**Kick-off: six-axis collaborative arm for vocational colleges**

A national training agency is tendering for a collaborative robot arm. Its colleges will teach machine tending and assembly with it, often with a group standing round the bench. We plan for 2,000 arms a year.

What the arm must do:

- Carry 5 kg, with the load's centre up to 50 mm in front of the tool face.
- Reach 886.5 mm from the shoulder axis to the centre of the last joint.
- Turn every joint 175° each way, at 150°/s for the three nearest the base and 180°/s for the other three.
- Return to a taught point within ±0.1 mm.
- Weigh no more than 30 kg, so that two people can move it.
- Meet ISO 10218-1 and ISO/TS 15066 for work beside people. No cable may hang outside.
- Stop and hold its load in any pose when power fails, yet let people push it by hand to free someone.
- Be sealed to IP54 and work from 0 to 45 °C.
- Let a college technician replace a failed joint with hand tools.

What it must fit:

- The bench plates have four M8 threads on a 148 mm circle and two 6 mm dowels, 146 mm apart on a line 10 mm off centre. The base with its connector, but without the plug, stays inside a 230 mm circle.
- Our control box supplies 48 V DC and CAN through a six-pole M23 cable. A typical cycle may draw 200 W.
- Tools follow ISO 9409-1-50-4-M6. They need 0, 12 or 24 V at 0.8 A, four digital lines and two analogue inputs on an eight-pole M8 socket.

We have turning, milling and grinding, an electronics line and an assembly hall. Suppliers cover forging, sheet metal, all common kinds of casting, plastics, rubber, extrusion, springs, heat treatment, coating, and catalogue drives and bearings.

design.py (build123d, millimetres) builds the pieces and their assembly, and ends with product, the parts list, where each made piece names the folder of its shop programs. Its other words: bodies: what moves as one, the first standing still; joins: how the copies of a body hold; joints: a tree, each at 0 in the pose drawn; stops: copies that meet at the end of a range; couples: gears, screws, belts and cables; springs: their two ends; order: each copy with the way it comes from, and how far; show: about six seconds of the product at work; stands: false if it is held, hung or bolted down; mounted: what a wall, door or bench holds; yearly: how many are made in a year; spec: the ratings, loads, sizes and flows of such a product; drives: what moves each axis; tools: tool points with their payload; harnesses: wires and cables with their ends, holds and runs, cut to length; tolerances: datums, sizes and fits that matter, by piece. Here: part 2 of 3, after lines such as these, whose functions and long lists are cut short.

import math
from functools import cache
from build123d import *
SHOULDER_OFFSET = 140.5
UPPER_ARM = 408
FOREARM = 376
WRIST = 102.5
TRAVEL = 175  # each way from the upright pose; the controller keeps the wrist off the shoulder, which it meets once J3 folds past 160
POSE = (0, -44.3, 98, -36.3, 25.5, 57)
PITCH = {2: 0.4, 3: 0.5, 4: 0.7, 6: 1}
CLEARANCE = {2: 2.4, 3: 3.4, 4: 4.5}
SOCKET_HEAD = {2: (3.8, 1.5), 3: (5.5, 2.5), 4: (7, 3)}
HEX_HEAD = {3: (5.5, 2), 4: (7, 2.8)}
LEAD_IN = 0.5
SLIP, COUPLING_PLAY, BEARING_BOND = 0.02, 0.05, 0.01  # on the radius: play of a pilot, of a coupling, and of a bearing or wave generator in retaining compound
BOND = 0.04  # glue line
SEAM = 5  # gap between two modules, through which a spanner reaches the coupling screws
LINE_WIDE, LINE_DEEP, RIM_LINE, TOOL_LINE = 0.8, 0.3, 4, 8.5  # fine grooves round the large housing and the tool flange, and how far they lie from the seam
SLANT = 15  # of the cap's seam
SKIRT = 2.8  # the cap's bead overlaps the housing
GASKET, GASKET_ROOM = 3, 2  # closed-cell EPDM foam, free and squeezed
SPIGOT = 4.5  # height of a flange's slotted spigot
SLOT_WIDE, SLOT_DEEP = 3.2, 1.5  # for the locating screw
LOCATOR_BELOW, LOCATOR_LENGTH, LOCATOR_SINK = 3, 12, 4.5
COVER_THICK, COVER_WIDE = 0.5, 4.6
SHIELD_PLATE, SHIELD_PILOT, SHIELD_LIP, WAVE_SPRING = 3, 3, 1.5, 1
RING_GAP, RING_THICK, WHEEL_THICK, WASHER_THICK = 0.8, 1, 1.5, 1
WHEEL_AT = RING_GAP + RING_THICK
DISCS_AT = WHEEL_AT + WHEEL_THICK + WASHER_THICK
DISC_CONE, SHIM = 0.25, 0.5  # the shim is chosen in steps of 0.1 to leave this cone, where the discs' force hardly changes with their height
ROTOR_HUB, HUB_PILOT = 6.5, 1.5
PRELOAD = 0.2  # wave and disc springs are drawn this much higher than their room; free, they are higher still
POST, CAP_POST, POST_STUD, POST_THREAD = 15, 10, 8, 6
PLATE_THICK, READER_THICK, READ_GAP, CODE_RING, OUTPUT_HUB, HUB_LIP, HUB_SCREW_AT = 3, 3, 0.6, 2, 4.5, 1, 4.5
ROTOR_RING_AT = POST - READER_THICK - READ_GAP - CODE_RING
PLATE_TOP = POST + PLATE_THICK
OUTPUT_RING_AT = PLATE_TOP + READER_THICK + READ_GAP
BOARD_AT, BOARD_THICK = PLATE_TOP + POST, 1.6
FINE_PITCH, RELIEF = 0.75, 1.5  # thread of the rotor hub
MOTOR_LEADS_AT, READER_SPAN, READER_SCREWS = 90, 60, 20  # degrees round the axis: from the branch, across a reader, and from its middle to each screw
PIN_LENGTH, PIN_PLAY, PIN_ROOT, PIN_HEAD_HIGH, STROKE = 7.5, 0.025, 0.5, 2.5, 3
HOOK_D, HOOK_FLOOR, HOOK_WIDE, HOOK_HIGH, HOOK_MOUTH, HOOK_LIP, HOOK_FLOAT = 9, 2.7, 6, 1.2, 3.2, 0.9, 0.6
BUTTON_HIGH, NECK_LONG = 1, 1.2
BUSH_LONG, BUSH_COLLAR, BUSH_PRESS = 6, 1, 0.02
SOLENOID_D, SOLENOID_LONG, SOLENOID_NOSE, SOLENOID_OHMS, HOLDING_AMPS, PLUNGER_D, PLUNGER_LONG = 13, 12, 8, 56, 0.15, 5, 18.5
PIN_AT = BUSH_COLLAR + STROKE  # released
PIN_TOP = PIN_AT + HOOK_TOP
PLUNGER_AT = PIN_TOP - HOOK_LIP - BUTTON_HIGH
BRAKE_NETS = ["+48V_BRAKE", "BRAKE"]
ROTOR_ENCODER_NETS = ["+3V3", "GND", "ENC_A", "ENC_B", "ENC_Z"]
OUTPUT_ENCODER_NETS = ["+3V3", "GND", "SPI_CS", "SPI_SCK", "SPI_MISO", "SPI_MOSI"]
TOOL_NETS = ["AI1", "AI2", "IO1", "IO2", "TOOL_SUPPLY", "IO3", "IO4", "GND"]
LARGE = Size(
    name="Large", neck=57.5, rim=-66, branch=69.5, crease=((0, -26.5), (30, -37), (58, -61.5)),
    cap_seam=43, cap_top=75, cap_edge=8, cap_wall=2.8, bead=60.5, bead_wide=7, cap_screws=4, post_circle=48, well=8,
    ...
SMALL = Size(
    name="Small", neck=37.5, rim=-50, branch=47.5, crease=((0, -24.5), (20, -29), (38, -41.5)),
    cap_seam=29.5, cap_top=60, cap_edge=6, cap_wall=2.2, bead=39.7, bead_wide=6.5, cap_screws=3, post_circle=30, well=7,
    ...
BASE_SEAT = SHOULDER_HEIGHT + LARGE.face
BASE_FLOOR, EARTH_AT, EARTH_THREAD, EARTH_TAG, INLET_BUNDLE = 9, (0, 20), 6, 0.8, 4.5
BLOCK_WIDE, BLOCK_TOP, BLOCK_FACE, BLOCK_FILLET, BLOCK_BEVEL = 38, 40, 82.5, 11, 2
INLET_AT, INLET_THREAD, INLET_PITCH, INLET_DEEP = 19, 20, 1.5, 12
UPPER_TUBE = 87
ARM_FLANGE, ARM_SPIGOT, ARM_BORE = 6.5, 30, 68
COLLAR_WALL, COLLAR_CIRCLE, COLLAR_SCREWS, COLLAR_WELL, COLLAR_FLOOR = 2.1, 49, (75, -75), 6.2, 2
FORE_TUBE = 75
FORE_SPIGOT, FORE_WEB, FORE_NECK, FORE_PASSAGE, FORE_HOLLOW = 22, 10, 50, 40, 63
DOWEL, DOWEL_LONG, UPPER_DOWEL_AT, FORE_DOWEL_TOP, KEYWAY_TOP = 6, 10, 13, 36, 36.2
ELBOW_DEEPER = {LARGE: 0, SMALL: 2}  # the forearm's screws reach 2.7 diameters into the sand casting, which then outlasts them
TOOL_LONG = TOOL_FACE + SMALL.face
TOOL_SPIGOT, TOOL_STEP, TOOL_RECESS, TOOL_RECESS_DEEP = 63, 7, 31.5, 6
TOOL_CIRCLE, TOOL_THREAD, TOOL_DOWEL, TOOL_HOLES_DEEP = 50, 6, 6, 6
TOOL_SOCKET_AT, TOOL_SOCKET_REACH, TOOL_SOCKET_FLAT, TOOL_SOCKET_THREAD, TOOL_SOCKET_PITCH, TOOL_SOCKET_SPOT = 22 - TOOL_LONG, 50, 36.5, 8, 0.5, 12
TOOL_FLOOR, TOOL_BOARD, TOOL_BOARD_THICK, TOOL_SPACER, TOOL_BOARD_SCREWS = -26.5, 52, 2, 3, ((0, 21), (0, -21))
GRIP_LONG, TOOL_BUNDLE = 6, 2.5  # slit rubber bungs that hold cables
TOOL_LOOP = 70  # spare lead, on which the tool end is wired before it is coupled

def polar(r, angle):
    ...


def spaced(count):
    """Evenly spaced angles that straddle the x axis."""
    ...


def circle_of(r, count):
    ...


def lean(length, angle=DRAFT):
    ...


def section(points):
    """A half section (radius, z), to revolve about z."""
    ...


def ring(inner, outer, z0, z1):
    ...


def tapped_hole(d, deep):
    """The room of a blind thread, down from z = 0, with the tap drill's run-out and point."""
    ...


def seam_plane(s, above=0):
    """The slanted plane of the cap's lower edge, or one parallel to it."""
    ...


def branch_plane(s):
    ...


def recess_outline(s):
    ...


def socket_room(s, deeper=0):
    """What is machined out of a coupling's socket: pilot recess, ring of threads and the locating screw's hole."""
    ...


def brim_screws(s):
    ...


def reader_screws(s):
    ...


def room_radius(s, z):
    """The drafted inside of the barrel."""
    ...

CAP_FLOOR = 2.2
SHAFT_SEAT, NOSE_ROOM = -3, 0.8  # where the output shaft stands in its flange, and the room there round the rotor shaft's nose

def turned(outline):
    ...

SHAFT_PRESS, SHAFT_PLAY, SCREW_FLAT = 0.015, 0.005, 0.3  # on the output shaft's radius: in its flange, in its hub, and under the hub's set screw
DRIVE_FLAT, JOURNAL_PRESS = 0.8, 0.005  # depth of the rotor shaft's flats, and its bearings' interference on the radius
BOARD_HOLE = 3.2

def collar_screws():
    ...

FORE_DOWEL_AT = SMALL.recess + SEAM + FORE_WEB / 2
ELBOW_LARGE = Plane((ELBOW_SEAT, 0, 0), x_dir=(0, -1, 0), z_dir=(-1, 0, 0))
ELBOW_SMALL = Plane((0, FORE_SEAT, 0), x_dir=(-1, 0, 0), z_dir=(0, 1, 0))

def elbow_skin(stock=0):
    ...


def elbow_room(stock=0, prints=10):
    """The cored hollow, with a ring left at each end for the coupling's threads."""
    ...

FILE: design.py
def make_elbow_bend():
    with BuildPart() as elbow:
        add(elbow_skin())
        add(elbow_room(), mode=Mode.SUBTRACT)
        for plane, s in ((ELBOW_LARGE, LARGE), (ELBOW_SMALL, SMALL)):
            with Locations(plane):
                add(socket_room(s, ELBOW_DEEPER[s]), mode=Mode.SUBTRACT)
    return elbow.part


def tool_flange_outline():
    face, spigot, recess, hollow = -TOOL_LONG, TOOL_SPIGOT / 2, TOOL_RECESS / 2, SMALL.spigot + 0.5
    outside = [(spigot - LEAD_IN, face), (spigot, face + LEAD_IN), (spigot, face + TOOL_STEP), (SMALL.neck - 1, face + TOOL_STEP), (SMALL.neck, face + TOOL_STEP + 1), (SMALL.neck, SMALL.recess)]
    inside = [(recess + LEAD_IN, face), (recess, face + LEAD_IN), (recess, face + TOOL_RECESS_DEEP), (0, face + TOOL_RECESS_DEEP), (0, TOOL_FLOOR), (hollow, TOOL_FLOOR), (hollow, 0),
              *recess_outline(SMALL)[::-1]]
    return outside, inside


TOOL_SOCKET = Plane((-TOOL_SOCKET_FLAT, 0, TOOL_SOCKET_AT), x_dir=(0, 1, 0), z_dir=(-1, 0, 0))
TOOL_GROOVE = (SMALL.neck - LINE_DEEP, SMALL.recess - TOOL_LINE - LINE_WIDE, SMALL.recess - TOOL_LINE)
TOOL_BOARD_THREAD = 6.5


def make_tool_flange():
    with BuildPart() as tool:
        revolve(turned(tool_flange_outline()), Axis.Z)
        revolve(ring(TOOL_GROOVE[0], SMALL.barrel, *TOOL_GROOVE[1:]), Axis.Z, mode=Mode.SUBTRACT)
        add(socket_room(SMALL), mode=Mode.SUBTRACT)
        with Locations(Plane((0, 0, -TOOL_LONG), x_dir=(1, 0, 0), z_dir=(0, 0, -1))):
            with Locations(*circle_of(TOOL_CIRCLE / 2, 4)):
                add(tapped_hole(TOOL_THREAD, TOOL_HOLES_DEEP), mode=Mode.SUBTRACT)
            with Locations((-TOOL_CIRCLE / 2, 0)):
                Hole(TOOL_DOWEL / 2, TOOL_HOLES_DEEP)
        with Locations(*[(x, y, TOOL_FLOOR) for x, y in TOOL_BOARD_SCREWS]):
            add(tapped_hole(3, TOOL_BOARD_THREAD), mode=Mode.SUBTRACT)
        with Locations(TOOL_SOCKET.offset(2)):
            CounterBoreHole(TOOL_SOCKET_THREAD / 2, TOOL_SOCKET_SPOT / 2, 2, 16)
    return tool.part


def make_tool_board():
    with BuildPart() as board:
        with BuildSketch():
            Circle(TOOL_BOARD / 2)
        extrude(amount=TOOL_BOARD_THICK)
        with Locations(*TOOL_BOARD_SCREWS):
            Hole(BOARD_HOLE / 2)
    return board.part


# ================================================================ bought pieces
def make_ring(bore, outer, high):
    with BuildPart() as plain:
        revolve(ring(bore / 2, outer / 2, 0, high), Axis.Z)
    return plain.part


def shank(d, long):
    tip = 0.12 * d
    return [(d / 2, 0), (d / 2, tip - long), (d / 2 - tip, -long), (0, -long)]


def hexagon(flats, z=0):
    with BuildSketch(Plane.XY.offset(z)) as six:
        RegularPolygon(flats / 2, 6, major_radius=False)
    return six.sketch


@cache
def make_socket_screw(d, long):
    head, key = SOCKET_HEAD[d]
    with BuildPart() as screw:
        revolve(section([(0, d), (0.45 * head, d), (head / 2, 0.9 * d), (head / 2, 0), *shank(d, long)]), Axis.Z)
        extrude(hexagon(key, d), amount=-0.55 * d, mode=Mode.SUBTRACT)
    return screw.part


def make_hex_screw(d, long, washer=0):
    flats, high = HEX_HEAD[d]
    with BuildPart() as screw:
        revolve(section([(0, 0), *shank(d, long)]), Axis.Z)
        extrude(hexagon(flats), amount=high)
        if washer:  # captive, ISO 10673 small series
            revolve(ring(d / 2, d, -washer, 0), Axis.Z)
    return screw.part


def make_dowel():
    r, end = DOWEL / 2, DOWEL / 10
    with BuildPart() as dowel:
        revolve(section([(0, 0), (r - end, 0), (r, end), (r, DOWEL_LONG - end), (r - end, DOWEL_LONG), (0, DOWEL_LONG)]), Axis.Z)
    return dowel.part


def make_set_screw(d, long):
    with BuildPart() as screw:
        revolve(section([(0, 0), *shank(d, long)]), Axis.Z)
        extrude(hexagon(d / 2), amount=-d / 2, mode=Mode.SUBTRACT)
    return screw.part


def make_standoff(long):
    with BuildPart() as post:
        extrude(hexagon(HEX_HEAD[3][0]), amount=long)
        revolve(section([(0, 0), *shank(3, POST_STUD)]), Axis.Z)
        with Locations((0, 0, long)):
            Hole(3 / 2, POST_STUD)
    return post.part


def o_ring_circle(s):
    return (s.o_ring[0] + s.o_ring[1]) / 2


def make_flexspline(s):
    """A thin toothed cup with its brim turned outward."""
    back, front, cup, cord = s.bulkhead, s.bulkhead - s.brim, s.teeth - 0.05, s.o_ring[1]
    with BuildPart() as hat:
        revolve(section([(s.gear_bore - SLIP, back), (s.gear_bore - SLIP, front), (s.race + 1, front), (s.race + 1, back - 1.2), (cup, back - 1.2), (cup, s.cam[0] - 1),
                         (cup - 0.6, s.cam[0] - 1), (cup - 0.6, back - 0.6), (s.race + 1, back - 0.6), (s.race + 1, back)]), Axis.Z)
        revolve(ring(o_ring_circle(s) - 0.7 * cord, o_ring_circle(s) + 0.7 * cord, back - 0.78 * cord, back), Axis.Z, mode=Mode.SUBTRACT)
        with Locations(*[(x, y, back) for x, y in brim_screws(s)]):
            Hole(CLEARANCE[s.screw] / 2)
    return hat.part


def raceway(s, gap):
    middle, vee = s.bulkhead - s.brim - s.outer_wide / 2, s.outer_wide / 5
    return [(s.race + gap, middle - vee), (s.race + gap + vee, middle), (s.race + gap, middle + vee)]


def make_roller_outer_ring(s):
    back = s.bulkhead - s.brim
    front, outer = back - s.outer_wide, s.gear_bore - SLIP
    with BuildPart() as race:
        revolve(section([(s.race + 0.05, front), *raceway(s, 0.05), (s.race + 0.05, back), (outer, back), (outer, front)]), Axis.Z)
        with Locations(*[(x, y, back) for x, y in brim_screws(s)]):
            Hole(CLEARANCE[s.screw] / 2)
    return race.part


def make_roller_inner_ring(s):
    front, back = s.gear_front + s.spline_wide, s.bulkhead - s.brim - 0.5
    with BuildPart() as race:
        revolve(section([(s.race, front), *raceway(s, 0), (s.race, back), (s.teeth + 0.7, back), (s.teeth + 0.7, front)]), Axis.Z)
    return race.part


def make_circular_spline(s):
    pilot, deep = s.spline_pilot
    front, back = s.gear_front, s.gear_front + s.spline_wide
    with BuildPart() as spline:
        revolve(section([(pilot, front), (s.race, front), (s.race, back), (s.teeth, back), (s.teeth, front + deep), (pilot, front + deep)]), Axis.Z)
        with Locations(*[(x, y, back) for x, y in circle_of(s.spline_circle, s.spline_screws)]):
            Hole(s.screw / 2)
    return spline.part


def make_wave_generator(s):
    with BuildPart() as cam:
        with BuildSketch(Plane.XY.offset(s.cam[0])):
            Circle(s.teeth - 0.7)
            Circle(s.cam_bore / 2, mode=Mode.SUBTRACT)
            with Locations((s.cam_bore / 2 - DRIVE_FLAT + SLIP, 0)):
                Rectangle(2, s.cam_bore / 2, align=(Align.MIN, Align.CENTER))
        extrude(amount=s.cam[1] - s.cam[0])
    return cam.part


def make_circlip(s):
    with BuildPart() as clip:
        revolve(ring(s.circlip[0] / 2, s.cam_bore / 2 + 2, -s.circlip[1], 0).rotate(Axis.Z, 15), Axis.Z, 330)
    return clip.part


def make_o_ring(s):
    with BuildPart() as cord:
        Torus(o_ring_circle(s), s.o_ring[1] / 2)
    return cord.part


def make_shaft_seal(shaft, seat, wide):
    """Open toward the grease at z = 0."""
    lip, outer = shaft / 2, seat / 2
    with BuildPart() as seal:
        revolve(section([(outer, 0), (outer, wide), (lip + 0.6, wide), (lip, 1.2), (lip, 0.6), (lip + 1, 0.6), (lip + 1.4, wide - 1), (outer - 0.9, wide - 1), (outer - 0.9, 0)]), Axis.Z)
    return seal.part


def ball_track(s, play=0):
    bore, outer, wide = s.bearing
    with BuildSketch(Plane.XZ) as ball:
        with Locations(((bore + outer) / 4, wide / 2)):
            Circle((outer - bore) / 8 + play)
    return ball.sketch


def make_bearing_inner_ring(s):
    with BuildPart() as inner:
        revolve(ring(s.bearing[0] / 2, s.inner_ring / 2, 0, s.bearing[2]), Axis.Z)
        revolve(ball_track(s, 0.03), Axis.Z, mode=Mode.SUBTRACT)
    return inner.part


def make_bearing_outer_ring(s):
    with BuildPart() as outer:
        revolve(ring(s.inner_ring / 2 + 0.03, s.bearing[1] / 2, 0, s.bearing[2]), Axis.Z)
        revolve(ball_track(s), Axis.Z)
    return outer.part


def make_wave_spring(s):
    outer, strip = s.bearing[1] / 2 - 0.2, 0.35
    crests = [(k * (outer - 1.2) / 2, (WAVE_SPRING + PRELOAD - strip) * (k % 2)) for k in range(-3, 4)]
    with BuildPart() as spring:
        with BuildSketch(Plane.XZ):
            Polygon(*crests, *[(x, z + strip) for x, z in crests[::-1]], align=None)
        extrude(amount=outer + 1, both=True)
        revolve(ring(outer - 2.3, outer, -1, 2), Axis.Z, mode=Mode.INTERSECT)
    return spring.part


def make_disc_spring(s):
    outer, bore, strip = s.disc[0] / 2, s.disc[1] / 2, s.disc[2]
    with BuildPart() as spring:
        revolve(section([(bore, DISC_CONE), (outer, -PRELOAD), (outer, strip - PRELOAD), (bore, DISC_CONE + strip)]), Axis.Z)
    return spring.part


def make_code_ring(s):
    return make_ring(s.code_ring[1], s.code_ring[0], CODE_RING)


def make_stator(s):
    """The laminated stack between its potted end turns."""
    with BuildPart() as stator:
        revolve(ring(s.stator_bore / 2, s.stator / 2 - BOND, *s.stack), Axis.Z)
        revolve(ring(s.stator_bore / 2 + 1.2, s.stator / 2 - 2.5, s.stack[0] - s.end_turns, s.stack[1] + s.end_turns), Axis.Z)
    return stator.part


POLES = 16


def make_magnet_rotor(s):
    outer = s.stator_bore / 2 - 0.5
    with BuildPart() as rotor:
        with BuildSketch(Plane.XY.offset(s.stack[0])):
            Circle(outer)
            Circle(s.rotor_seat / 2, mode=Mode.SUBTRACT)
            with PolarLocations(outer, POLES):  # gaps between the magnets
                Rectangle(4, 1, mode=Mode.SUBTRACT)
        extrude(amount=s.stack[1] - s.stack[0])
    return rotor.part


def make_reader(s, hole):
    """A read head on its arc of board."""
    inner, outer, angle = s.reader
    with BuildPart() as reader:
        revolve(ring(inner, outer, 0, READER_THICK).rotate(Axis.Z, angle - READER_SPAN / 2), Axis.Z, READER_SPAN)
        with Locations(*reader_screws(s)):
            Hole(hole / 2)
    return reader.part


SUPPORT_PRESS, SUPPORT_PLAY = 0.04, 0.04  # on the radius; the press closes the bore by as much, which leaves 0.07 of play on the shaft


def make_support_ring(s):
    bore, seat, rim = s.tube[0] / 2 + SUPPORT_PLAY + SUPPORT_PRESS, s.tube[0] / 2 + 1 + SUPPORT_PRESS, s.tube[0] / 2 + 3
    with BuildPart() as bush:
        revolve(section([(bore + 0.3, 0), (seat - 0.3, 0), (seat, 0.3), (seat, PLATE_THICK), (rim, PLATE_THICK), (rim, PLATE_THICK + 1), (bore, PLATE_THICK + 1), (bore, 0.3)]), Axis.Z)
    return bush.part


def make_solenoid():
    """z = 0 is its shoulder on the encoder plate."""
    bore, core = PLUNGER_D / 2 + 0.05, PLUNGER_AT + PLUNGER_LONG - PLATE_TOP
    with BuildPart() as coil:
        revolve(section([(0, SOLENOID_LONG), (SOLENOID_D / 2, SOLENOID_LONG), (SOLENOID_D / 2, 0), (SOLENOID_NOSE / 2, 0), (SOLENOID_NOSE / 2, -PLATE_THICK), (bore, -PLATE_THICK),
                         (bore, core), (0, core)]), Axis.Z)
    return coil.part


def make_plunger():
    """z = 0 is under the button on its grooved end."""
    button, neck, body, shoulder = HOOK_WIDE / 2 - HOOK_FLOAT, HOOK_MOUTH / 2 - HOOK_FLOAT, PLUNGER_D / 2, BUTTON_HIGH + NECK_LONG
    with BuildPart() as plunger:
        revolve(section([(0, 0), (button, 0), (button, BUTTON_HIGH), (neck, BUTTON_HIGH), (neck, shoulder), (body, shoulder),
                         (body, PLUNGER_LONG - 1), (body - 1, PLUNGER_LONG), (0, PLUNGER_LONG)]), Axis.Z)
    return plunger.part


def make_grommet(s):
    """It is closed round the wires and pushed in from the cap's side, until its barb catches under the board."""
    bore, waist, top = s.grommet[0] / 2, s.grommet[1] / 2, BOARD_THICK + 1.2
    with BuildPart() as grommet:
        revolve(section([(bore, -2), (waist - 0.3, -2), (waist + 0.5, -0.4), (waist + 0.5, 0), (waist, 0), (waist, BOARD_THICK),
                         (waist + 1.2, BOARD_THICK), (waist + 1.2, top), (bore, top)]), Axis.Z)
    return grommet.part


def make_cable_grip(bundle, hole):
    return make_ring(bundle, round(1.03 * hole, 1), GRIP_LONG)


LABEL_WIDE, LABEL_LONG, LABEL_THICK, LABEL_AT = 50, 60, 0.3, 50  # straight across the forearm, along it, and from J4's coupling face to the label's middle


def make_push_label():
    """Bent round the forearm tube, with its middle on the x axis."""
    inner = FORE_TUBE / 2
    with BuildPart() as label:
        revolve(ring(inner, inner + LABEL_THICK, -LABEL_LONG, LABEL_LONG).rotate(Axis.Z, 180), Axis.Z)
        with BuildSketch(Plane.YZ):
            RectangleRounded(LABEL_WIDE, LABEL_LONG, 5)
        extrude(amount=FORE_TUBE, mode=Mode.INTERSECT)
    return label.part


INLET_TAIL, TOOL_SOCKET_TAIL = 9, 7


def make_base_connector():
    with BuildPart() as inlet:
        extrude(hexagon(30, 6.5).rotate(Axis.Z, 30), amount=10)
        revolve(section([(0, 6.5), (15, 6.5), (17.5, 8), (17.5, 15), (15, 16.5), (0, 16.5)]), Axis.Z, mode=Mode.INTERSECT)
        revolve(section([(0, -INLET_TAIL), (INLET_THREAD / 2, -INLET_TAIL), (INLET_THREAD / 2, 0), (12, 0), (12, 6.5), (0, 6.5)]), Axis.Z)
        with Locations((0, 0, 16.5)):
            Hole(10, 9)
        with BuildSketch(Plane.XY.offset(7.5)):
            with PolarLocations(5.5, 6):
                Circle(1)
        extrude(amount=7)
    return inlet.part


def make_tool_connector():
    """With its screwed-on dust cap."""
    top = TOOL_SOCKET_REACH - TOOL_SOCKET_FLAT
    with BuildPart() as socket:
        revolve(section([(0, -TOOL_SOCKET_TAIL), (TOOL_SOCKET_THREAD / 2, -TOOL_SOCKET_TAIL), (TOOL_SOCKET_THREAD / 2, 0), (4.8, 0), (4.8, 2.2), (5.6, 3), (5.6, top - 1), (4.6, top), (0, top)]), Axis.Z)
    return socket.part


# ================================================================ frames, from the base out
def at(z=0, angle=0):
    return Location((0, 0, z), (0, 0, angle))


def around(points, z, flipped=False):
    return [Location((x, y, z), (180 if flipped else 0, 0, 0)) for x, y in points]


def point(frame, x=0, y=0, z=0):
    return [round(v, 3) for v in (frame * Pos(x, y, z)).position]


def way(frame, x=0, y=0, z=0):
    return [round(v, 6) for v in (frame * Pos(x, y, z)).position - frame.position]


SIZES = (LARGE, LARGE, LARGE, SMALL, SMALL, SMALL)
LARGE_BRANCH, SMALL_BRANCH = branch_plane(LARGE).location, branch_plane(SMALL).location
MODULE, OUTPUT = [None] * 6, [None] * 6  # each joint's housing, and the coupling at its output
OUTPUT[0] = at(BASE_SEAT)
MODULE[0] = OUTPUT[0] * at(-LARGE.face, POSE[0] - 90)
OUTPUT[1] = MODULE[0] * LARGE_BRANCH
MODULE[1] = OUTPUT[1] * at(SHOULDER_OFFSET - LARGE.seat, POSE[1])
MODULE[2] = MODULE[1] * Pos(UPPER_ARM, 0, 0) * at(0, 180)
OUTPUT[2] = MODULE[2] * at(LARGE.face, POSE[2])
ELBOW = OUTPUT[2] * ELBOW_LARGE.location.inverse()
MODULE[3] = ELBOW * Plane((0, FOREARM, 0), x_dir=(0, -1, 0), z_dir=(1, 0, 0)).location
for j in (3, 4):
    OUTPUT[j] = MODULE[j] * at(SMALL.seat - WRIST, POSE[j])
    MODULE[j + 1] = OUTPUT[j] * SMALL_BRANCH.inverse()
OUTPUT[5] = TOOL = MODULE[5] * at(SMALL.face, POSE[5])
UPPER_ENDS = [MODULE[1] * LARGE_BRANCH, MODULE[2] * LARGE_BRANCH]
FORE_ENDS = [ELBOW * ELBOW_SMALL.location, MODULE[3] * SMALL_BRANCH]

LINKS = ["base", "shoulder", "upper arm", "forearm", "wrist 1", "wrist 2", "tool end"]
HOUSING_LINK = [LINKS[k] for k in (1, 2, 2, 3, 4, 5)]
OUTPUT_LINK = [LINKS[k] for k in (0, 1, 3, 4, 5, 6)]

# ================================================================ copies, joins and order of assembly
places, bodies, joins, order = {}, {link: [] for link in LINKS}, [], []
joints, couples, stops, springs, drives = [], [], [], [], []


def place(piece, body, frame, spots=(Location(),)):
    """Books copies of a piece on a body, and gives their names."""
    names = []
    for spot in spots:
        places.setdefault(piece, []).append(frame * spot)
        names.append(f"{piece}-{len(places[piece])}")
    bodies.setdefault(body, []).extend(names)
    return names


def step(names, frame, travel, side=(0, 0, 1), **more):
    return {"put": names, "from": way(frame, *side), "travel": travel, **more}


def steps_of(group):
    return next(entry for entry in order if entry["group"] == group)["steps"]


def join(a, b, how):
    joins.append([a[0], b[0], how])


def build_module(j):
    """One joint module without its cap."""
    s, frame, out, name = SIZES[j], MODULE[j], OUTPUT[j], f"J{j + 1}"
    fixed = lambda piece, *spots: place(piece, HOUSING_LINK[j], frame, spots or [at()])
    spinning = lambda piece, *spots: place(piece, f"{name} rotor", frame, spots or [at()])
    driven = lambda piece, *spots: place(piece, OUTPUT_LINK[j], out * at(-s.face), spots or [at()])
    rear = lambda names: step(names, frame, 140)
    front = lambda names: step(names, frame, 150, (0, 0, -1))
    posts, pin_axis, size = circle_of(s.post_circle, s.cap_screws), [polar(*s.pin)], s.name

    housing, stator = fixed(f"{size} housing"), fixed(f"{size} stator")
    shaft, magnets = spinning(f"{size} rotor shaft"), spinning(f"{size} magnet rotor")
    inner = spinning(f"{size} rotor bearing inner ring", at(s.front_bearing), at(s.rear_bearing))
    outer = fixed(f"{size} rotor bearing outer ring", at(s.front_bearing), at(s.rear_bearing))
    wave_spring = fixed(f"{size} wave spring", at(s.rear_bearing + s.bearing[2]))
    shield, bush = fixed(f"{size} end shield", at(s.shield)), fixed(f"{s.brake} bush", *around(pin_axis, s.shield))
    lead_grip = fixed(f"{size} motor lead grip", *around([polar(s.lead_hole[0], MOTOR_LEADS_AT)], s.shield - GRIP_LONG))
    lower_posts = fixed("Long standoff", *around(posts, s.shield))  # all standoffs go in with thread lock

    seal, o_ring = fixed(f"{size} shaft seal", at(s.nose)), fixed(f"{size} O-ring", at(s.bulkhead - 0.39 * s.o_ring[1]))
    flexspline, race, cam = fixed(f"{size} flexspline"), fixed(f"{size} crossed roller bearing outer ring"), spinning(f"{size} wave generator")
    roller_ring, spline = driven(f"{size} crossed roller bearing inner ring"), driven(f"{size} circular spline")
    gear_screws = fixed(f"{size} reducer screw", *around(brim_screws(s), s.bulkhead - s.brim - s.outer_wide, True))
    circlip = spinning(f"{size} circlip", at(s.cam[0]))
    flange, inner_seal = driven(f"{size} output flange", at(s.face)), driven(f"{size} inner shaft seal", *around([(0, 0)], s.gear_front, True))
    tube = place(f"{size} output shaft", OUTPUT_LINK[j], frame, [at(s.face + SHAFT_SEAT, s.hub_screw)])  # its flat faces the low side of the housing
    flange_screws = driven(f"{size} flange screw", *around(circle_of(s.spline_circle, s.spline_screws), s.gear_front - s.spline_grip, True))

    friction, wheel = spinning(f"{size} friction ring", at(s.shield)), place(f"{size} brake wheel", f"{name} brake wheel", frame, [at(s.shield + WHEEL_AT)])
    washer, shim = spinning(f"{size} pressure washer", at(s.shield + WHEEL_AT + WHEEL_THICK)), spinning(f"{size} shim", at(s.hub_at - SHIM))
    discs = spinning(f"{size} disc spring", *[at(s.shield + DISCS_AT + k * s.disc[2]) for k in range(s.discs)])
    rotor_hub, rotor_code = spinning(f"{size} rotor hub", at(s.hub_at)), spinning(f"{size} rotor encoder ring", at(s.shield + ROTOR_RING_AT))
    pin = place(f"{s.brake} pin", f"{name} brake pin", frame, around(pin_axis, s.shield + PIN_AT))
    plunger = place("Solenoid plunger", f"{name} brake pin", frame, around(pin_axis, s.shield + PLUNGER_AT))
    spring, solenoid = fixed("Brake spring", *around(pin_axis, s.shield + PIN_TOP)), fixed("Brake solenoid", *around(pin_axis, s.shield + PLATE_TOP))
    plate, support = fixed(f"{size} encoder plate", at(s.shield + POST)), fixed(f"{size} support ring", at(s.shield + POST))
    rotor_reader = fixed(f"{size} rotor encoder reader", at(s.shield + POST - READER_THICK))
    output_reader = fixed(f"{size} output encoder reader", at(s.shield + PLATE_TOP))
    reader_bolts = fixed("Reader screw", *around(reader_screws(s), s.shield + PLATE_TOP + READER_THICK))
    upper_posts = fixed("Long standoff", *around(posts, s.shield + PLATE_TOP))
    hub_frame = frame * at(s.shield + OUTPUT_RING_AT, s.hub_screw)
    output_hub, output_code = (place(f"{size} {piece}", OUTPUT_LINK[j], hub_frame) for piece in ("output hub", "output encoder ring"))
    hub_screw = place("Hub set screw", OUTPUT_LINK[j], hub_frame, [Location((s.tube[0] / 2 - SCREW_FLAT + 8, 0, HUB_SCREW_AT), (0, 90, 0))])
    board, grommet = fixed(f"{size} drive board", at(s.shield + BOARD_AT)), fixed(f"{size} cable grommet", at(s.shield + BOARD_AT))
    cap_posts = fixed("Short standoff", *around(posts, s.cap_seat - CAP_POST))

    # The front bearing takes the wave generator's thrust: its pressed inner ring has retaining compound too
    for a, b in ((stator, housing), (outer, housing), (magnets, shaft), (cam, shaft), (rotor_code, rotor_hub), (output_code, output_hub)):
        join(a, b, "glue")
    for a, b in ((inner, shaft), (inner[1:], shaft), (seal, housing), (tube, flange), (inner_seal, flange), (bush, shield), (lead_grip, shield), (support, plate)):
        join(a, b, "press")
    join(circlip, shaft, "snap")
    join(grommet, board, "snap")

    def group(title, first, *steps):
        order.append({"group": f"{name} {title}", "steps": [{"put": first}, *steps]})
        return [f"@{name} {title}"]

    rotor_group = group("rotor", shaft, rear(magnets), front([inner[0], outer[0]]), rear([inner[1], outer[1]]))
    # Grease keeps the wave spring in the shield's seat, the O-ring in the reducer's groove and the plunger in the pin's slot.
    shield_group = group("end shield", shield, rear(bush), front(wave_spring))
    gear_group = group("reducer", flexspline + race + roller_ring + spline + cam, rear(o_ring))
    output_group = group("output", flange, rear(tube), rear(inner_seal))
    pin_group = group("pin", pin, step(plunger, frame, 20, (1, 0, 0)))
    # The solenoid is screwed home with thread lock; if its leads then face the code ring, it is backed off a third of a turn.
    plate_group = group("encoder plate", plate, rear(support), rear(solenoid), front(rotor_reader), rear(output_reader), rear(reader_bolts))
    hub_group = group("output hub", output_hub, front(output_code))
    # The rotor is turned while the reducer's screws are tightened crosswise, so that the reducer centres itself on the wave generator within its pilot's play.
    # The output flange goes on with flange sealant. The encoder plate is left to centre on the output shaft before its standoffs are tightened.
    group("module", housing, rear(stator), rear(rotor_group), rear(shield_group), rear(lower_posts), rear(lead_grip),
          front(seal), front(gear_group), front(gear_screws), front(circlip), front(output_group), front(flange_screws),
          rear(friction), rear(wheel), rear(washer), *[rear([disc]) for disc in discs], rear(shim), rear(rotor_hub), rear(rotor_code),
          rear(pin_group), rear(spring), rear(plate_group), rear(upper_posts),
          rear(hub_group), step(hub_screw, hub_frame, 60, (1, 0, 0)), rear(board), rear(cap_posts))

    axis, centre = way(frame, z=1), point(frame)
    joints.append({"name": name, "type": "hinge", "on": LINKS[j], "moves": LINKS[j + 1], "at": centre, "axis": axis, "range": [round(side * TRAVEL - POSE[j], 1) for side in (-1, 1)]})
    joints.append({"name": f"{name} rotor", "type": "hinge", "on": HOUSING_LINK[j], "moves": f"{name} rotor", "at": centre, "axis": axis})
    joints.append({"name": f"{name} brake slip", "type": "hinge", "on": f"{name} rotor", "moves": f"{name} brake wheel", "at": centre, "axis": axis, "holds_by": washer + wheel})
    joints.append({"name": f"{name} brake", "type": "slide", "on": HOUSING_LINK[j], "moves": f"{name} brake pin", "at": point(frame, *pin_axis[0], s.shield), "axis": axis, "range": [-STROKE, 0]})
    ratio, moved = (s.ratio, spline) if HOUSING_LINK[j] == LINKS[j] else (-s.ratio, flexspline)  # J1 and J2 turn their own housings
    couples.append({"follows": f"{name} rotor", "drive": name, "ratio": ratio, "between": cam + moved, "unit": True})
    stops.extend([{"joint": f"{name} brake", "at": -STROKE, "between": pin + bush}, {"joint": f"{name} brake", "at": 0, "between": plunger + solenoid}])
    springs.append({"copy": spring[0], "from": [f"{name} brake pin", point(frame, *pin_axis[0], s.shield + PIN_TOP)], "to": [HOUSING_LINK[j], point(frame, *pin_axis[0], s.shield + POST)]})
    # The rated torque is the reducer's limit for average torque. The pin catches the next point of the wheel, so the joint may sink half a degree first, or run 1.5 at full speed.
    # The output encoder tells which turn the rotor is in; the rotor's encoder, with its index, gives the joint's fine position.
    drives.append({"joint": name, "by": stator + magnets, "rated": s.rated, "peak": s.peak, "speed": s.speed, "brake": True})


def locating_screw(s, frame, body):
    return step(place("Locating screw", body, frame, [Location((s.spigot - SLOT_DEEP + LOCATOR_LENGTH, 0, -LOCATOR_BELOW), (0, 90, 0))]), frame, 20, (1, 0, 0))


def copy_in(j, piece):
    return f"{SIZES[j].name} {piece}-{j % 3 + 1}"


def close_grommet(j):
    """A draw wire has pulled the bus up the bare shaft and through the board's open hole, which passes the CAN plug beside both power wires."""
    return step([copy_in(j, "cable grommet")], MODULE[j], 20)


def coupling_screws(s, frame, body, piece=None):
    """They are run in first; the keyholes pass over their heads, and a spanner tightens them through the seam."""
    return step(place(piece or f"{s.name} coupling screw", body, frame, [at(s.flange + s.washer, a) * Location((s.screw_circle, 0, 0), (0, 0, 30)) for a in spaced(s.screws)]), frame, 20)


def arm_screws(end):
    """Each comes in beside the tube and goes down into its hole."""
    return [{"put": place("Large flange screw", "upper arm", end, around([polar(LARGE.screw_circle, a)], ARM_FLANGE)), "path": [way(end, z=20), way(end, *polar(120, a))]}
            for a in spaced(LARGE.screws)]


def twist_on(group, s, frame, side):
    """side 1: the group brings the flange; -1: it brings the socket."""
    return step([f"@{group}"], frame, 20, (0, 0, side), turn={"at": point(frame), "axis": way(frame, z=1), "angle": -side * s.twist})


def seam_covers(s, frame, body, flange, cover=None):
    band = place(f"{s.name} sealing band", body, frame, [at(s.recess)])
    strip = place(cover or f"{s.name} cover ring", body, frame, [at(s.recess + (SEAM - COVER_WIDE) / 2, 150)])
    join(band, [flange], "press")  # it holds by its own stretch
    join(strip, band, "clamp")
    return [{"put": band, "in_place": "wound"}, {"put": strip, "in_place": "opened"}]  # the endless band waits on the neck and is slid into the seam


for j in range(6):
    build_module(j)

# Upper arm, forearm and tool end are built aside.
order.append({"group": "elbow", "steps": [{"put": place("Elbow bend", "forearm", ELBOW)}, coupling_screws(LARGE, OUTPUT[2], "forearm"), coupling_screws(SMALL, FORE_ENDS[0], "forearm", "Elbow screw")]})

for j, socket in ((3, FORE_ENDS[1]), (4, OUTPUT[3]), (5, OUTPUT[4])):
    steps_of(f"J{j + 1} module").append(coupling_screws(SMALL, socket, HOUSING_LINK[j]))

# The tubes' flanges are etched, primed and bonded with toughened epoxy, and dowelled before it sets.
upper_tube = place("Upper arm tube", "upper arm", UPPER_ENDS[0], [at(ARM_FLANGE)])
order.append({"group": "upper arm", "steps": [{"put": upper_tube}]})
for end in UPPER_ENDS:
    flange = place("Upper arm flange", "upper arm", end)
    dowel = place("Tube dowel", "upper arm", end, [Location((UPPER_TUBE / 2 - DOWEL_LONG, 0, ARM_FLANGE + UPPER_DOWEL_AT), (0, 90, 0))])
    steps_of("upper arm").extend([step(flange, end, 50, (0, 0, -1)), step(dowel, end, 20, (1, 0, 0))])
    join(flange, upper_tube, "glue")
    join(dowel, upper_tube, "press")
fore_tube = place("Forearm tube", "forearm", FORE_ENDS[0], [at(SMALL.recess + SEAM, 90)])
fore_flanges = [place("Forearm flange", "forearm", end) for end in FORE_ENDS]
for k, (flange, end) in enumerate(zip(fore_flanges, FORE_ENDS), 1):
    dowel = place("Tube dowel", "forearm", end, [Location((0, FORE_DOWEL_TOP - DOWEL_LONG, FORE_DOWEL_AT), (-90, 0, 0))])
    order.append({"group": f"forearm end {k}", "steps": [{"put": flange}, step(dowel, end, 20, (0, 1, 0))]})
    join(flange, fore_tube, "glue")
    join(dowel, flange, "press")
# J4's wires drop through the open tube. The bung is closed round them and pressed in, and they are led through the elbow while both its ends are open.
FORE_GRIP = FORE_ENDS[0]
order.append({"group": "forearm", "steps": [
    {"put": fore_tube}, *[step([f"@forearm end {k}"], end, 50, (0, 0, -1)) for k, end in enumerate(FORE_ENDS, 1)],
    twist_on("J4 module", SMALL, FORE_ENDS[1], -1), locating_screw(SMALL, FORE_ENDS[1], "forearm"),
    step(place("Forearm cable grip", "forearm", FORE_GRIP), FORE_GRIP, 20, (0, 0, -1)),
    twist_on("elbow", SMALL, FORE_ENDS[0], -1), locating_screw(SMALL, FORE_ENDS[0], "forearm")]})
# The labels sit on the two sides that people press to free someone, and point to J4's housing: further out, J4 would slip first.
for side in (1, -1):
    push_label = place("Push label", "forearm", FORE_ENDS[1], [at(LABEL_AT, 90 * side)])
    steps_of("forearm").append(step(push_label, FORE_ENDS[1], 20, (0, side, 0)))
    join(push_label, fore_tube, "glue")

TOOL_BOARD_AT = TOOL_FLOOR + TOOL_SPACER
order.append({"group": "tool end", "steps": [
    {"put": place("Tool flange", "tool end", TOOL)},
    step(place("Board spacer", "tool end", TOOL, around(TOOL_BOARD_SCREWS, TOOL_FLOOR)), TOOL, 40),
    step(place("Tool board", "tool end", TOOL, [at(TOOL_BOARD_AT)]), TOOL, 40),
    step(place("Board screw", "tool end", TOOL, around(TOOL_BOARD_SCREWS, TOOL_BOARD_AT + TOOL_BOARD_THICK)), TOOL, 40),
    step(place("Tool connector", "tool end", TOOL * TOOL_SOCKET.location), TOOL, 20, (-1, 0, 0)),
    coupling_screws(SMALL, TOOL, "tool end")]})

# The arm grows from the base.
INLET = Plane((BLOCK_FACE, 0, INLET_AT), x_dir=(0, 1, 0), z_dir=(1, 0, 0)).location
BASE_GRIP, TOOL_GRIP = INLET * at(LARGE.spigot + 1 - BLOCK_FACE), TOOL * at(-SPIGOT)
for name, seat in (("Base", "Base-1"), ("Forearm", "Forearm flange-1"), ("Tool", "Small output shaft-3")):
    join([f"{name} cable grip-1"], [seat], "press")
steps_of("J6 module").extend([step(place("Tool cable grip", "tool end", TOOL_GRIP), TOOL_GRIP, 20, (0, 0, -1)), close_grommet(5)])  # J6 gets its tool lead on the bench
# The connector's leads hang free in the open base and turn with it as it is screwed in. The bung is then closed round them and pressed in from inside.
order += [
    {"put": place("Base", "base", Location())}, step(place("Base connector", "base", INLET), INLET, 20),
    {"put": place("Base cable grip", "base", BASE_GRIP), "path": [way(INLET, z=-20), [0, 0, 60]]},
    step(place("Earth screw", "base", Pos(*EARTH_AT, BASE_FLOOR + EARTH_TAG)), Location(), 60),
    coupling_screws(LARGE, OUTPUT[0], "base"), twist_on("J1 module", LARGE, OUTPUT[0], 1), locating_screw(LARGE, OUTPUT[0], "base"), close_grommet(0),
    coupling_screws(LARGE, OUTPUT[1], "shoulder"), twist_on("J2 module", LARGE, OUTPUT[1], 1), locating_screw(LARGE, OUTPUT[1], "shoulder"), close_grommet(1),
    step(["@upper arm"], UPPER_ENDS[0], 20), locating_screw(LARGE, UPPER_ENDS[0], "upper arm"), *arm_screws(UPPER_ENDS[0]),
    step(["@J3 module"], UPPER_ENDS[1], 20, (0, 0, -1)), locating_screw(LARGE, UPPER_ENDS[1], "upper arm"), *arm_screws(UPPER_ENDS[1]),
    twist_on("forearm", LARGE, OUTPUT[2], -1), locating_screw(LARGE, OUTPUT[2], "forearm"), close_grommet(2),
    twist_on("J5 module", SMALL, OUTPUT[3], -1), locating_screw(SMALL, OUTPUT[3], "wrist 1"), close_grommet(3),
    twist_on("J6 module", SMALL, OUTPUT[4], -1), locating_screw(SMALL, OUTPUT[4], "wrist 2"), close_grommet(4),
    twist_on("tool end", SMALL, TOOL, -1), locating_screw(SMALL, TOOL, "tool end")]

# Seams, collars and caps close it.
for j, s in enumerate(SIZES):
    order += seam_covers(s, OUTPUT[j], OUTPUT_LINK[j], f"{s.name} output flange-{j % 3 + 1}", "Base cover ring" if j == 0 else None)
for end, flange in zip(FORE_ENDS, fore_flanges):
    order += seam_covers(SMALL, end, "forearm", flange[0])
for end in UPPER_ENDS:
    for half in (end, end * at(0, 180)):
        order.append({"put": place("Collar half", "upper arm", half, [at(LARGE.recess)]), "path": [way(half, z=12), way(half, x=70)]})
    order.append(step(place("Cover screw", "upper arm", end, around(collar_screws(), ARM_FLANGE + COLLAR_FLOOR)), end, 40))
for j, s in enumerate(SIZES):
    frame, body = MODULE[j], HOUSING_LINK[j]
    order += [step(place(f"{s.name} cap gasket", body, frame, [seam_plane(s, SKIRT).location * Pos(lean(GASKET / 2, SLANT), 0)]), frame, 70), step(place(f"{s.name} cap", body, frame), frame, 70),
              step(place("Cover screw", body, frame, around(circle_of(s.post_circle, s.cap_screws), s.cap_seat + CAP_FLOOR)), frame, 20)]

# ================================================================ wiring
# Rails: 48 V from the control box, fused there (200 W typical, 10 A without end, 30 A peak), and CAN enter at the base connector and pass from drive to drive on four wires.
# A fifth wire earths the base. Each wrist drive has a 5 A fuse before the thinner wires that go on from it.
# Each drive makes 12 V, 1 A, for its gate drivers, and 3.3 V for its controller and both encoders (0.05 A each).
# Each brake takes the 48 V through a 1 A fuse: 0.86 A to pull in, one joint after another, then chopped to 0.15 A, which a shunt reads.
# Motor: three-phase bridge at J3 (large 9.5 A, 15 A peak; small 2 A, 5 A peak). Brake: low-side switch at J6. Encoders: J7 and J8. Collisions are sensed by the phase shunts.
# The tool board makes 0, 12 or 24 V, 0.8 A, for the tool connector, reads that supply back and cuts it on a short.
# Stop: the buttons on the control box and the pendant halt the motors, then cut the 48 V; the springs drop the brake pins.
# The bus is fine-stranded PTFE wire, laid up as a twisted quad with CANH opposite CANL; behind each hold it parts into two twisted pairs.
harnesses = []
HEAVY_BUS, LIGHT_BUS, TOOL_BUS, CAN_PAIR = "AWG16 PTFE flex", "AWG20 PTFE flex", "AWG22 PTFE flex", "AWG26 PTFE flex"
SIGNAL_COLOURS = ["red", "black", "yellow", "green", "blue", "white"]


def over_board(j, x, y, high):
    return point(MODULE[j], x, y, SIZES[j].shield + BOARD_AT + BOARD_THICK + high)


def drive_socket(j, ref):
    mouth = {"J1": (1, 0), "J2": (1, 0), "J3": (0, 1)}.get(ref)
    return {"board": copy_in(j, "drive board"), "ref": ref, "after": copy_in(j, "drive board"), **({"out": way(MODULE[j], *mouth)} if mouth else {})}


def grip(bung, frame):
    return {"by": bung, "at": point(frame, z=GRIP_LONG / 2), "along": way(frame, z=1)}


def unit_leads(j):
    """The leads that motor, solenoid and readers come with, up through the notches of plate and board."""
    s, frame = SIZES[j], MODULE[j]

    def lead(title, unit, ref, angle, start, out, wires, pitch, beside=0):
        turned_frame, top = frame * at(0, angle), s.shield + BOARD_AT + BOARD_THICK
        source = {"on": unit, "by": "lead", "at": point(turned_frame, start[0], beside, start[1]), "out": way(turned_frame, *out), "row": way(turned_frame, y=1), "pitch": pitch}
        run, holds = [s.leads[ref], point(turned_frame, s.board - 2.5, beside, top - 1)], {}
        if ref == "J3":  # a bung in the end shield keeps them off the brake wheel
            holds["bung"] = grip(copy_in(j, "motor lead grip"), turned_frame * Pos(start[0], 0, s.shield - GRIP_LONG))
            run = [s.shield - GRIP_LONG / 2 - start[1], "bung", *run]
        else:
            run.append([(a + b) / 2 for a, b in zip(point(turned_frame, s.board - 2.5, beside, top + 12), over_board(j, *s.sockets[ref], 12))])
        harnesses.append({"name": f"J{j + 1} {title}", "after": copy_in(j, "drive board"), "ends": {"unit": source, "drive": drive_socket(j, ref)}, "holds": holds, "runs": [["unit", *run, "drive"]],
                          "wires": [[net, f"unit.{k}", f"drive.{k}", size, amps] for k, (net, size, amps) in enumerate(wires, 1)]})

    size, amps, pitch = s.motor_leads
    lead("motor", copy_in(j, "stator"), "J3", MOTOR_LEADS_AT, (s.lead_hole[0], s.stack[1] + s.end_turns), (0, 0, 1),
         [(f"PHASE_{phase}", f"{size} {colour}", amps) for phase, colour in zip("UVW", ("yellow", "red", "blue"))], pitch)
    lead("brake", f"Brake solenoid-{j + 1}", "J6", s.pin[1], (s.pin[0] + SOLENOID_D / 2, s.shield + PLATE_TOP + 6), (1, 0, 0),
         [(net, f"AWG28 PTFE {colour}", HOLDING_AMPS) for net, colour in zip(BRAKE_NETS, SIGNAL_COLOURS)], 1)
    for title, ref, nets, z, beside in (("rotor encoder", "J7", ROTOR_ENCODER_NETS, POST - READER_THICK / 2, -4), ("output encoder", "J8", OUTPUT_ENCODER_NETS, PLATE_TOP + READER_THICK / 2, 4)):
        lead(title, copy_in(j, f"{title} reader"), ref, s.reader[2], (math.sqrt(s.reader[1] ** 2 - beside ** 2), s.shield + z), (1, 0, 0),
             [(net, f"AWG30 PTFE {colour}", 0.05) for net, colour in zip(nets, SIGNAL_COLOURS)], 0.8, beside)


# One end of a bus harness: its sockets, the hold nearest to them, and the runs from that hold to each socket.
def shaft_end(j):
    s, frame = SIZES[j], MODULE[j]
    hold = {"by": copy_in(j, "cable grommet"), "at": over_board(j, 0, 0, -BOARD_THICK / 2), "along": way(frame, z=1)}
    tails = [[s.leads[ref], over_board(j, share * s.sockets[ref][0], share * s.sockets[ref][1], high)] for ref, share, high in (("J1", 0.3, s.arch), ("J4", 0.5, 13.5))]
    return [drive_socket(j, "J1"), drive_socket(j, "J4")], hold, tails


def along_wall(j, bundle):
    return room_radius(SIZES[j], SIZES[j].tie_at) - bundle / 2 - 0.3


def branch_end(j, bundle):
    s, frame, x = SIZES[j], MODULE[j], along_wall(j, bundle)
    hold = {"tie": copy_in(j, "housing"), "at": point(frame, x, 0, s.tie_at), "along": way(frame, z=1)}
    tails = [[s.leads["J2"], over_board(j, x - 1, 0.5, -3)], [s.leads["J5"], over_board(j, x - 2, -4.5, 0), over_board(j, (x + s.sockets["J5"][0]) / 2 - 1, -8, 12.5)]]
    return [drive_socket(j, "J2"), drive_socket(j, "J5")], hold, tails


def in_shaft(j):
    return point(MODULE[j], z=SIZES[j].face + 12)


def in_window(j, bundle):
    return point(MODULE[j], along_wall(j, bundle) + 5, 0, 5)


def twisted(*via):
    return {"via": list(via), "cover": "twisted"}


def bus(title, after, closed, first, second, size, amps, runs, plus="+48V", **holds):
    """End a is fitted and tied beforehand; end b is threaded through as the two modules are coupled."""
    ends, pins = {}, []
    for name, (sockets, hold, tails) in zip("ab", (first, second)):
        names, later = [f"{name}_{kind}" for kind in ("power", "can")[:len(sockets)]], {"after": closed} if name == "b" else {}
        ends.update({end: {**socket, **later} for end, socket in zip(names, sockets)})
        holds[name] = {**hold, **later}
        runs += [twisted(name, *tail, end) for tail, end in zip(tails, names)]
        pins.append([f"{end}.{k + 1}" for end in names for k in range(4 // len(names))])
    cores = [(plus, f"{size} red", amps), ("GND", f"{size} black", amps), ("CANH", f"{CAN_PAIR} white", 0.05), ("CANL", f"{CAN_PAIR} blue", 0.05)]
    harnesses.append({"name": title, "after": after, "ends": ends, "holds": holds, "runs": runs, "wires": [[net, a, b, wire, load] for (net, wire, load), a, b in zip(cores, *pins)]})


for j in range(6):
    unit_leads(j)
inlet_leads = {"on": "Base connector-1", "by": "lead", "at": point(INLET, z=-INLET_TAIL), "out": way(INLET, z=-1), "row": way(INLET, x=1), "pitch": 3}
base_end = [inlet_leads], {**grip("Base cable grip-1", BASE_GRIP), "after": "Base cable grip-1"}, [[26]]
tool_end = ([{"board": "Tool board-1", "ref": "J1", "out": way(TOOL, x=-1)}, {"board": "Tool board-1", "ref": "J2"}],
            {**grip("Tool cable grip-1", TOOL_GRIP), "after": "Tool cable grip-1"},
            [[TOOL_LOOP, *[point(TOOL, *spot) for spot in loop]] for loop in (((2, 8, -11), (-5, 17, -12), (-12, 9, -13), (-3, 1, -16)), ((-5, -5, -10), (-13, -13, -9), (-2, -21, -8), (9, -17, -8)))])
heavy, light, fused = LARGE.grommet[0], SMALL.grommet[0], f"+48V>{SMALL.shaft_net}"
bus("Base to J1", "Base connector-1", copy_in(0, "cable grommet"), base_end, shaft_end(0), HEAVY_BUS, 10, [twisted("a", 194, [10, 0, INLET_AT + 4], in_shaft(0), "b"), ["a", 47, "earth"]])
harnesses[-1]["ends"]["earth"] = {"on": "Earth screw-1", "by": "ring M4", "at": [*EARTH_AT, BASE_FLOOR], "out": [1, 0, 0], "row": [0, 0, 1], "after": "Earth screw-1"}
harnesses[-1]["wires"].append(["PE", "a_power.5", "earth.1", f"{HEAVY_BUS} green-yellow"])
bus("J1 to J2", copy_in(0, "stator"), copy_in(1, "cable grommet"), branch_end(0, heavy), shaft_end(1), HEAVY_BUS, 8, [twisted("a", 175, in_window(0, heavy), in_shaft(1), "b")])
bus("J2 to J3", copy_in(1, "stator"), "@J3 module", branch_end(1, heavy), branch_end(2, heavy), HEAVY_BUS, 5,
    [twisted("a", 365, in_window(1, heavy), *[point(end, z=30) for end in UPPER_ENDS], in_window(2, heavy), "b")])
bus("J4 to J3", copy_in(3, "stator"), copy_in(2, "cable grommet"), branch_end(3, heavy), shaft_end(2), HEAVY_BUS, 3,
    [twisted("a", 292, in_window(3, heavy), point(FORE_ENDS[1], z=20), "c"), twisted("c", 222, point(ELBOW, -12, 15), in_shaft(2), "b")],
    c={**grip("Forearm cable grip-1", FORE_GRIP), "after": "Forearm cable grip-1"})
for j, amps in ((4, 2.2), (5, 1.4)):
    bus(f"J{j + 1} to J{j}", copy_in(j, "stator"), copy_in(j - 1, "cable grommet"), branch_end(j, light), shaft_end(j - 1), LIGHT_BUS, amps,
        [twisted("a", 128, in_window(j, light), in_shaft(j - 1), "b")], fused)
bus("Tool to J6", copy_in(5, "drive board"), copy_in(5, "cable grommet"), tool_end, shaft_end(5), TOOL_BUS, 0.5, [twisted("a", 103, in_shaft(5), "b")], fused)
harnesses.append({
    "name": "Tool port", "after": "Tool connector-1",
    "ends": {"port": {"on": "Tool connector-1", "by": "lead", "at": point(TOOL, TOOL_SOCKET_TAIL - TOOL_SOCKET_FLAT, 0, TOOL_SOCKET_AT), "out": way(TOOL, x=1), "row": way(TOOL, y=1), "pitch": 0.8},
             "board": {"board": "Tool board-1", "ref": "J3", "fitted_in_place": True}},
    "runs": [["port", 22, point(TOOL, -20, 0, -9.5), "board"]],
    "wires": [[net, f"port.{k}", f"board.{k}", f"AWG28 PTFE {colour}", 0.8 if k in (5, 8) else 0.2]
              for k, (net, colour) in enumerate(zip(TOOL_NETS, ("white", "brown", "green", "yellow", "grey", "pink", "blue", "red")), 1)]})


# ================================================================ list of pieces
ORANGE, BLACK_ANODISED, BLACK_PLASTIC = "#ff8a1c paint", "#1c1c1e anodised", "black plastic"
ALUMINIUM = "aluminium 6061-T6"


def thread(male, d, pitch, z0, z1, x=0, y=0):
    return {"male": male, "d": d, "pitch": pitch, "from": [x, y, z0], "to": [x, y, z1]}


def made(name, material, finish, **more):
    return {name: {"folder": name.lower().replace(" ", "_"), "material": material, "finish": finish, **more}}


def bought(name, what, material, finish, grams, **more):
    return {name: {"bought": what, "material": material, "finish": finish, "grams": grams, **more}}


def module_pieces(s):
    n, g, stack = s.name, s.grams, s.stack[1] - s.stack[0]
    reducer = f"strain wave reducer {s.gear} with crossed roller bearing"
    motor = f"frameless servo motor {s.stator} x {stack:g}, 48 V, {s.motor_torque} N m peak"
    rotor_encoder, output_encoder = (f"magnetic ring encoder {s.code_ring[0]} mm, {kind}, 3.3 V" for kind in ("incremental ABZ", "absolute 19 bit SPI"))
    return {
        **made(f"{n} housing", "aluminium A380", ORANGE),
        **made(f"{n} cap", "PC-ABS", BLACK_PLASTIC),
        **made(f"{n} cap gasket", "foam", "black rubber"),
        **made(f"{n} output flange", "alloy steel 42CrMo4", "blackened steel"),
        **made(f"{n} output shaft", "stainless steel 304", "stainless steel"),
        **made(f"{n} rotor shaft", "alloy steel 42CrMo4", "steel", threads=[thread(True, s.hub_thread, FINE_PITCH, s.hub_stop + RELIEF, s.hub_at + ROTOR_HUB)]),
        **made(f"{n} end shield", ALUMINIUM, "aluminium"),
        **made(f"{n} friction ring", "phosphor bronze", "bronze"),
        **made(f"{n} brake wheel", "stainless spring steel 301", "stainless steel"),
        **made(f"{n} pressure washer", "phosphor bronze", "bronze"),
        **made(f"{n} rotor hub", ALUMINIUM, "aluminium", threads=[thread(False, s.hub_thread, FINE_PITCH, HUB_PILOT, ROTOR_HUB)]),
        **made(f"{n} output hub", ALUMINIUM, "aluminium"),
        **made(f"{n} encoder plate", "aluminium 5052-H32", "aluminium"),
        **made(f"{n} drive board", "FR4", "green plastic"),
        **made(f"{n} sealing band", "rubber NBR", "black rubber"),
        **made(f"{n} cover ring", "stainless spring steel 301", "chrome", flexible=True),
        **bought(f"{n} flexspline", reducer, "steel", "steel", g["flexspline"]),
        **bought(f"{n} crossed roller bearing outer ring", reducer, "steel", "steel", g["outer"]),
        **bought(f"{n} crossed roller bearing inner ring", reducer, "steel", "steel", g["inner"]),
        **bought(f"{n} circular spline", reducer, "steel", "blackened steel", g["spline"],
                 threads=[thread(False, s.screw, PITCH[s.screw], s.gear_front, s.gear_front + s.spline_wide, x, y) for x, y in circle_of(s.spline_circle, s.spline_screws)]),
        **bought(f"{n} wave generator", reducer, "steel", "steel", g["cam"]),
        **bought(f"{n} stator", motor, "copper", "copper", g["stator"]),
        **bought(f"{n} magnet rotor", motor, "steel", "nickel", g["rotor"]),
        **bought(f"{n} rotor encoder ring", rotor_encoder, "steel", "blackened steel", g["ring"]),
        **bought(f"{n} rotor encoder reader", rotor_encoder, "FR4", "green plastic", g["reader"], threads=[thread(False, 2, PITCH[2], READER_THICK, 0, x, y) for x, y in reader_screws(s)]),
        **bought(f"{n} output encoder ring", output_encoder, "steel", "blackened steel", g["ring"]),
        **bought(f"{n} output encoder reader", output_encoder, "FR4", "green plastic", g["reader"]),
        **bought(f"{n} shaft seal", f"shaft seal {s.bearing[0]} x {s.seal[0]} x {s.seal[1]} NBR", "rubber NBR", "black rubber", 2),
        **bought(f"{n} inner shaft seal", "shaft seal {} x {} x {} NBR".format(*s.inner_seal), "rubber NBR", "black rubber", g["inner_seal"]),
        **bought(f"{n} shim", f"shim ring DIN 988 {s.bearing[0]} x {s.shim} x {SHIM}", "steel", "steel", g["shim"]),
        **bought(f"{n} wave spring", f"wave spring washer for a {s.bearing[1]} mm bearing", "spring steel", "steel", 0.6, flexible=True),
        **bought(f"{n} disc spring", "disc spring {} x {} x {}, {} high, {} N".format(*s.disc, s.disc_force), "spring steel", "blackened steel", g["disc"], flexible=True),
        **bought(f"{n} circlip", f"circlip DIN 471 {s.cam_bore} x {s.circlip[1]}", "spring steel", "blackened steel", 1, flexible=True),
        **bought(f"{n} support ring", f"flanged polymer plain bush {s.tube[0]} x {s.tube[0] + 2} x 4, bore E10 once pressed in", "acetal (POM)", "grey plastic", 0.5),
        **bought(f"{n} cable grommet", f"slit push-in strain relief grommet {s.grommet[0]} x {s.grommet[1]}", "rubber NBR", "black rubber", 0.3),
        **bought(f"{n} motor lead grip", f"slit rubber cable bung {s.lead_hole[1]} x {2 * s.motor_leads[2]}", "rubber NBR", "black rubber", 0.2),
        f"{n} rotor bearing inner ring": {"bought": f"BEARING {s.bearing_name}"},
        f"{n} rotor bearing outer ring": {"bought": f"BEARING {s.bearing_name}"},
        f"{n} O-ring": {"bought": f"ORING {s.o_ring[0]}x{s.o_ring[1]}"},
        f"{n} reducer screw": {"bought": f"ISO4762 M{s.screw}x{s.brim_screw} 12.9 with thread lock"},
        f"{n} flange screw": {"bought": f"ISO4762 M{s.screw}x{s.spline_screw} 12.9 with thread lock"},
        f"{n} coupling screw": {"bought": f"ISO4017 M{s.screw}x{s.screw_long} 10.9 with thread lock" + (" and captive washer" if s.washer else "")}}


SOLENOID = f"tubular pull solenoid {SOLENOID_D} x {SOLENOID_LONG} with grooved plunger, {SOLENOID_OHMS} ohm, class F, 1.3 W held with 4.5 N, pulled in by a 48 V pulse with 3.5 N"
pieces = {
    **made("Base", ALUMINIUM, BLACK_ANODISED),
    **module_pieces(LARGE),
    **module_pieces(SMALL),
    **made("Base cover ring", "stainless spring steel 301", "blackened steel", flexible=True),
    **made("Upper arm tube", ALUMINIUM, ORANGE),
    **made("Upper arm flange", ALUMINIUM, "aluminium"),
    **made("Collar half", "PC-ABS", BLACK_PLASTIC),
    **made("Elbow bend", "aluminium A356", ORANGE),
    **made("Forearm tube", ALUMINIUM, ORANGE),
    **made("Forearm flange", "aluminium 7075-T6", "aluminium"),
    **made("Tool flange", ALUMINIUM, BLACK_ANODISED),
    **made("Tool board", "FR4", "green plastic"),
    **made("Brake pin", "case-hardening steel 16MnCr5", "steel"),
    **made("Large brake pin", "case-hardening steel 16MnCr5", "steel"),
    **made("Large brake bush", "alloy steel 42CrMo4", "steel"),
    **made("Brake spring", "spring steel", "steel"),
    **bought("Brake solenoid", SOLENOID, "steel", "zinc steel", 10, threads=[thread(True, SOLENOID_NOSE, FINE_PITCH, 0, -PLATE_THICK)]),
    **bought("Solenoid plunger", SOLENOID, "steel", "steel", 2.6),
    **bought("Brake bush", f"flanged bronze bush {SMALL.pin_stem} x {SMALL.bush} x {BUSH_LONG + BUSH_COLLAR}", "phosphor bronze", "bronze", 1),
    **bought("Short standoff", f"hexagon standoff M3 x {CAP_POST}, male-female", "steel", "zinc steel", 2,
             threads=[thread(True, 3, PITCH[3], 0, -POST_STUD), thread(False, 3, PITCH[3], CAP_POST, CAP_POST - POST_STUD)]),
    **bought("Long standoff", f"hexagon standoff M3 x {POST}, male-female", "steel", "zinc steel", 3,
             threads=[thread(True, 3, PITCH[3], 0, -POST_STUD), thread(False, 3, PITCH[3], POST, POST - POST_STUD)]),
    **bought("Base cable grip", f"slit rubber cable bung {INLET_THREAD - INLET_PITCH} x {INLET_BUNDLE}", "rubber NBR", "black rubber", 1.8),
    **bought("Forearm cable grip", f"slit rubber cable bung {FORE_PASSAGE} x {LARGE.grommet[0]}", "rubber NBR", "black rubber", 9),
    **bought("Tool cable grip", f"slit rubber cable bung {SMALL.tube[1]} x {TOOL_BUNDLE}", "rubber NBR", "black rubber", 0.3),
    **bought("Board spacer", f"spacer 3.2 x 6 x {TOOL_SPACER}", "brass", "nickel", 0.5),
    **bought("Push label", f"self-adhesive aluminium label 55 x {LABEL_LONG} x {LABEL_THICK}, printed 'Power off: two people push at this joint' with an arrow to J4",
             "aluminium 5052-H32", "#f2f2f0 paint", 2.7),
    **bought("Base connector", "M23 panel plug, 6 poles, 48 V 20 A, M20 x 1.5, with its seal", "brass", "nickel", 60, threads=[thread(True, INLET_THREAD, INLET_PITCH, 0, -INLET_TAIL)]),
    **bought("Tool connector", "M8 panel socket, 8 poles, with leads, seal and dust cap", "brass", "nickel", 9, threads=[thread(True, TOOL_SOCKET_THREAD, TOOL_SOCKET_PITCH, 0, -TOOL_SOCKET_TAIL)]),
    "Elbow screw": {"bought": f"ISO4017 M{SMALL.screw}x{SMALL.screw_long + ELBOW_DEEPER[SMALL]} 10.9 with thread lock and captive washer"},
    "Tube dowel": {"bought": f"ISO2338 {DOWEL}x{DOWEL_LONG}"},
    "Locating screw": {"bought": f"ISO4026 M3x{LOCATOR_LENGTH} with thread lock", "finish": "blackened steel"},
    "Hub set screw": {"bought": "ISO4026 M3x8 with thread lock"},
    "Reader screw": {"bought": "ISO4762 M2x10 with nylon patch"},
    "Cover screw": {"bought": "ISO4762 M3x8 with nylon patch", "finish": "blackened steel"},
    "Earth screw": {"bought": "ISO4762 M4x6 with serrated head"},
    "Board screw": {"bought": "ISO4762 M3x10 with nylon patch"}}


def fit(spot, size, position=0.03, ra=1.6):
    return {"at": list(spot), "size": size, "position": position, "ra": ra}


def level(r, z, within=0.05):
    """A face square to the axis, held this close to the first datum."""
    return {"at": [0, -r, z], "place": within}


def limits(face, register, *features):
    """The face that a piece seats on, the fit that centres it, and what else is held."""
    return {"general": "ISO 2768-mK", "datums": [list(face), register["at"]], "features": [register, *features]}


def coupling_limits(s, *features):
    return limits((0, s.spigot + 1, 0), fit((s.pilot - COUPLING_PLAY, 0, 2), "h7"), *features)


def post_holes(s, z):
    """They clock end shield and encoder plate, and so the brake's bush to its solenoid."""
    return [{"at": [x, y, z], "position": 0.1} for x, y in circle_of(s.post_circle, s.cap_screws)]
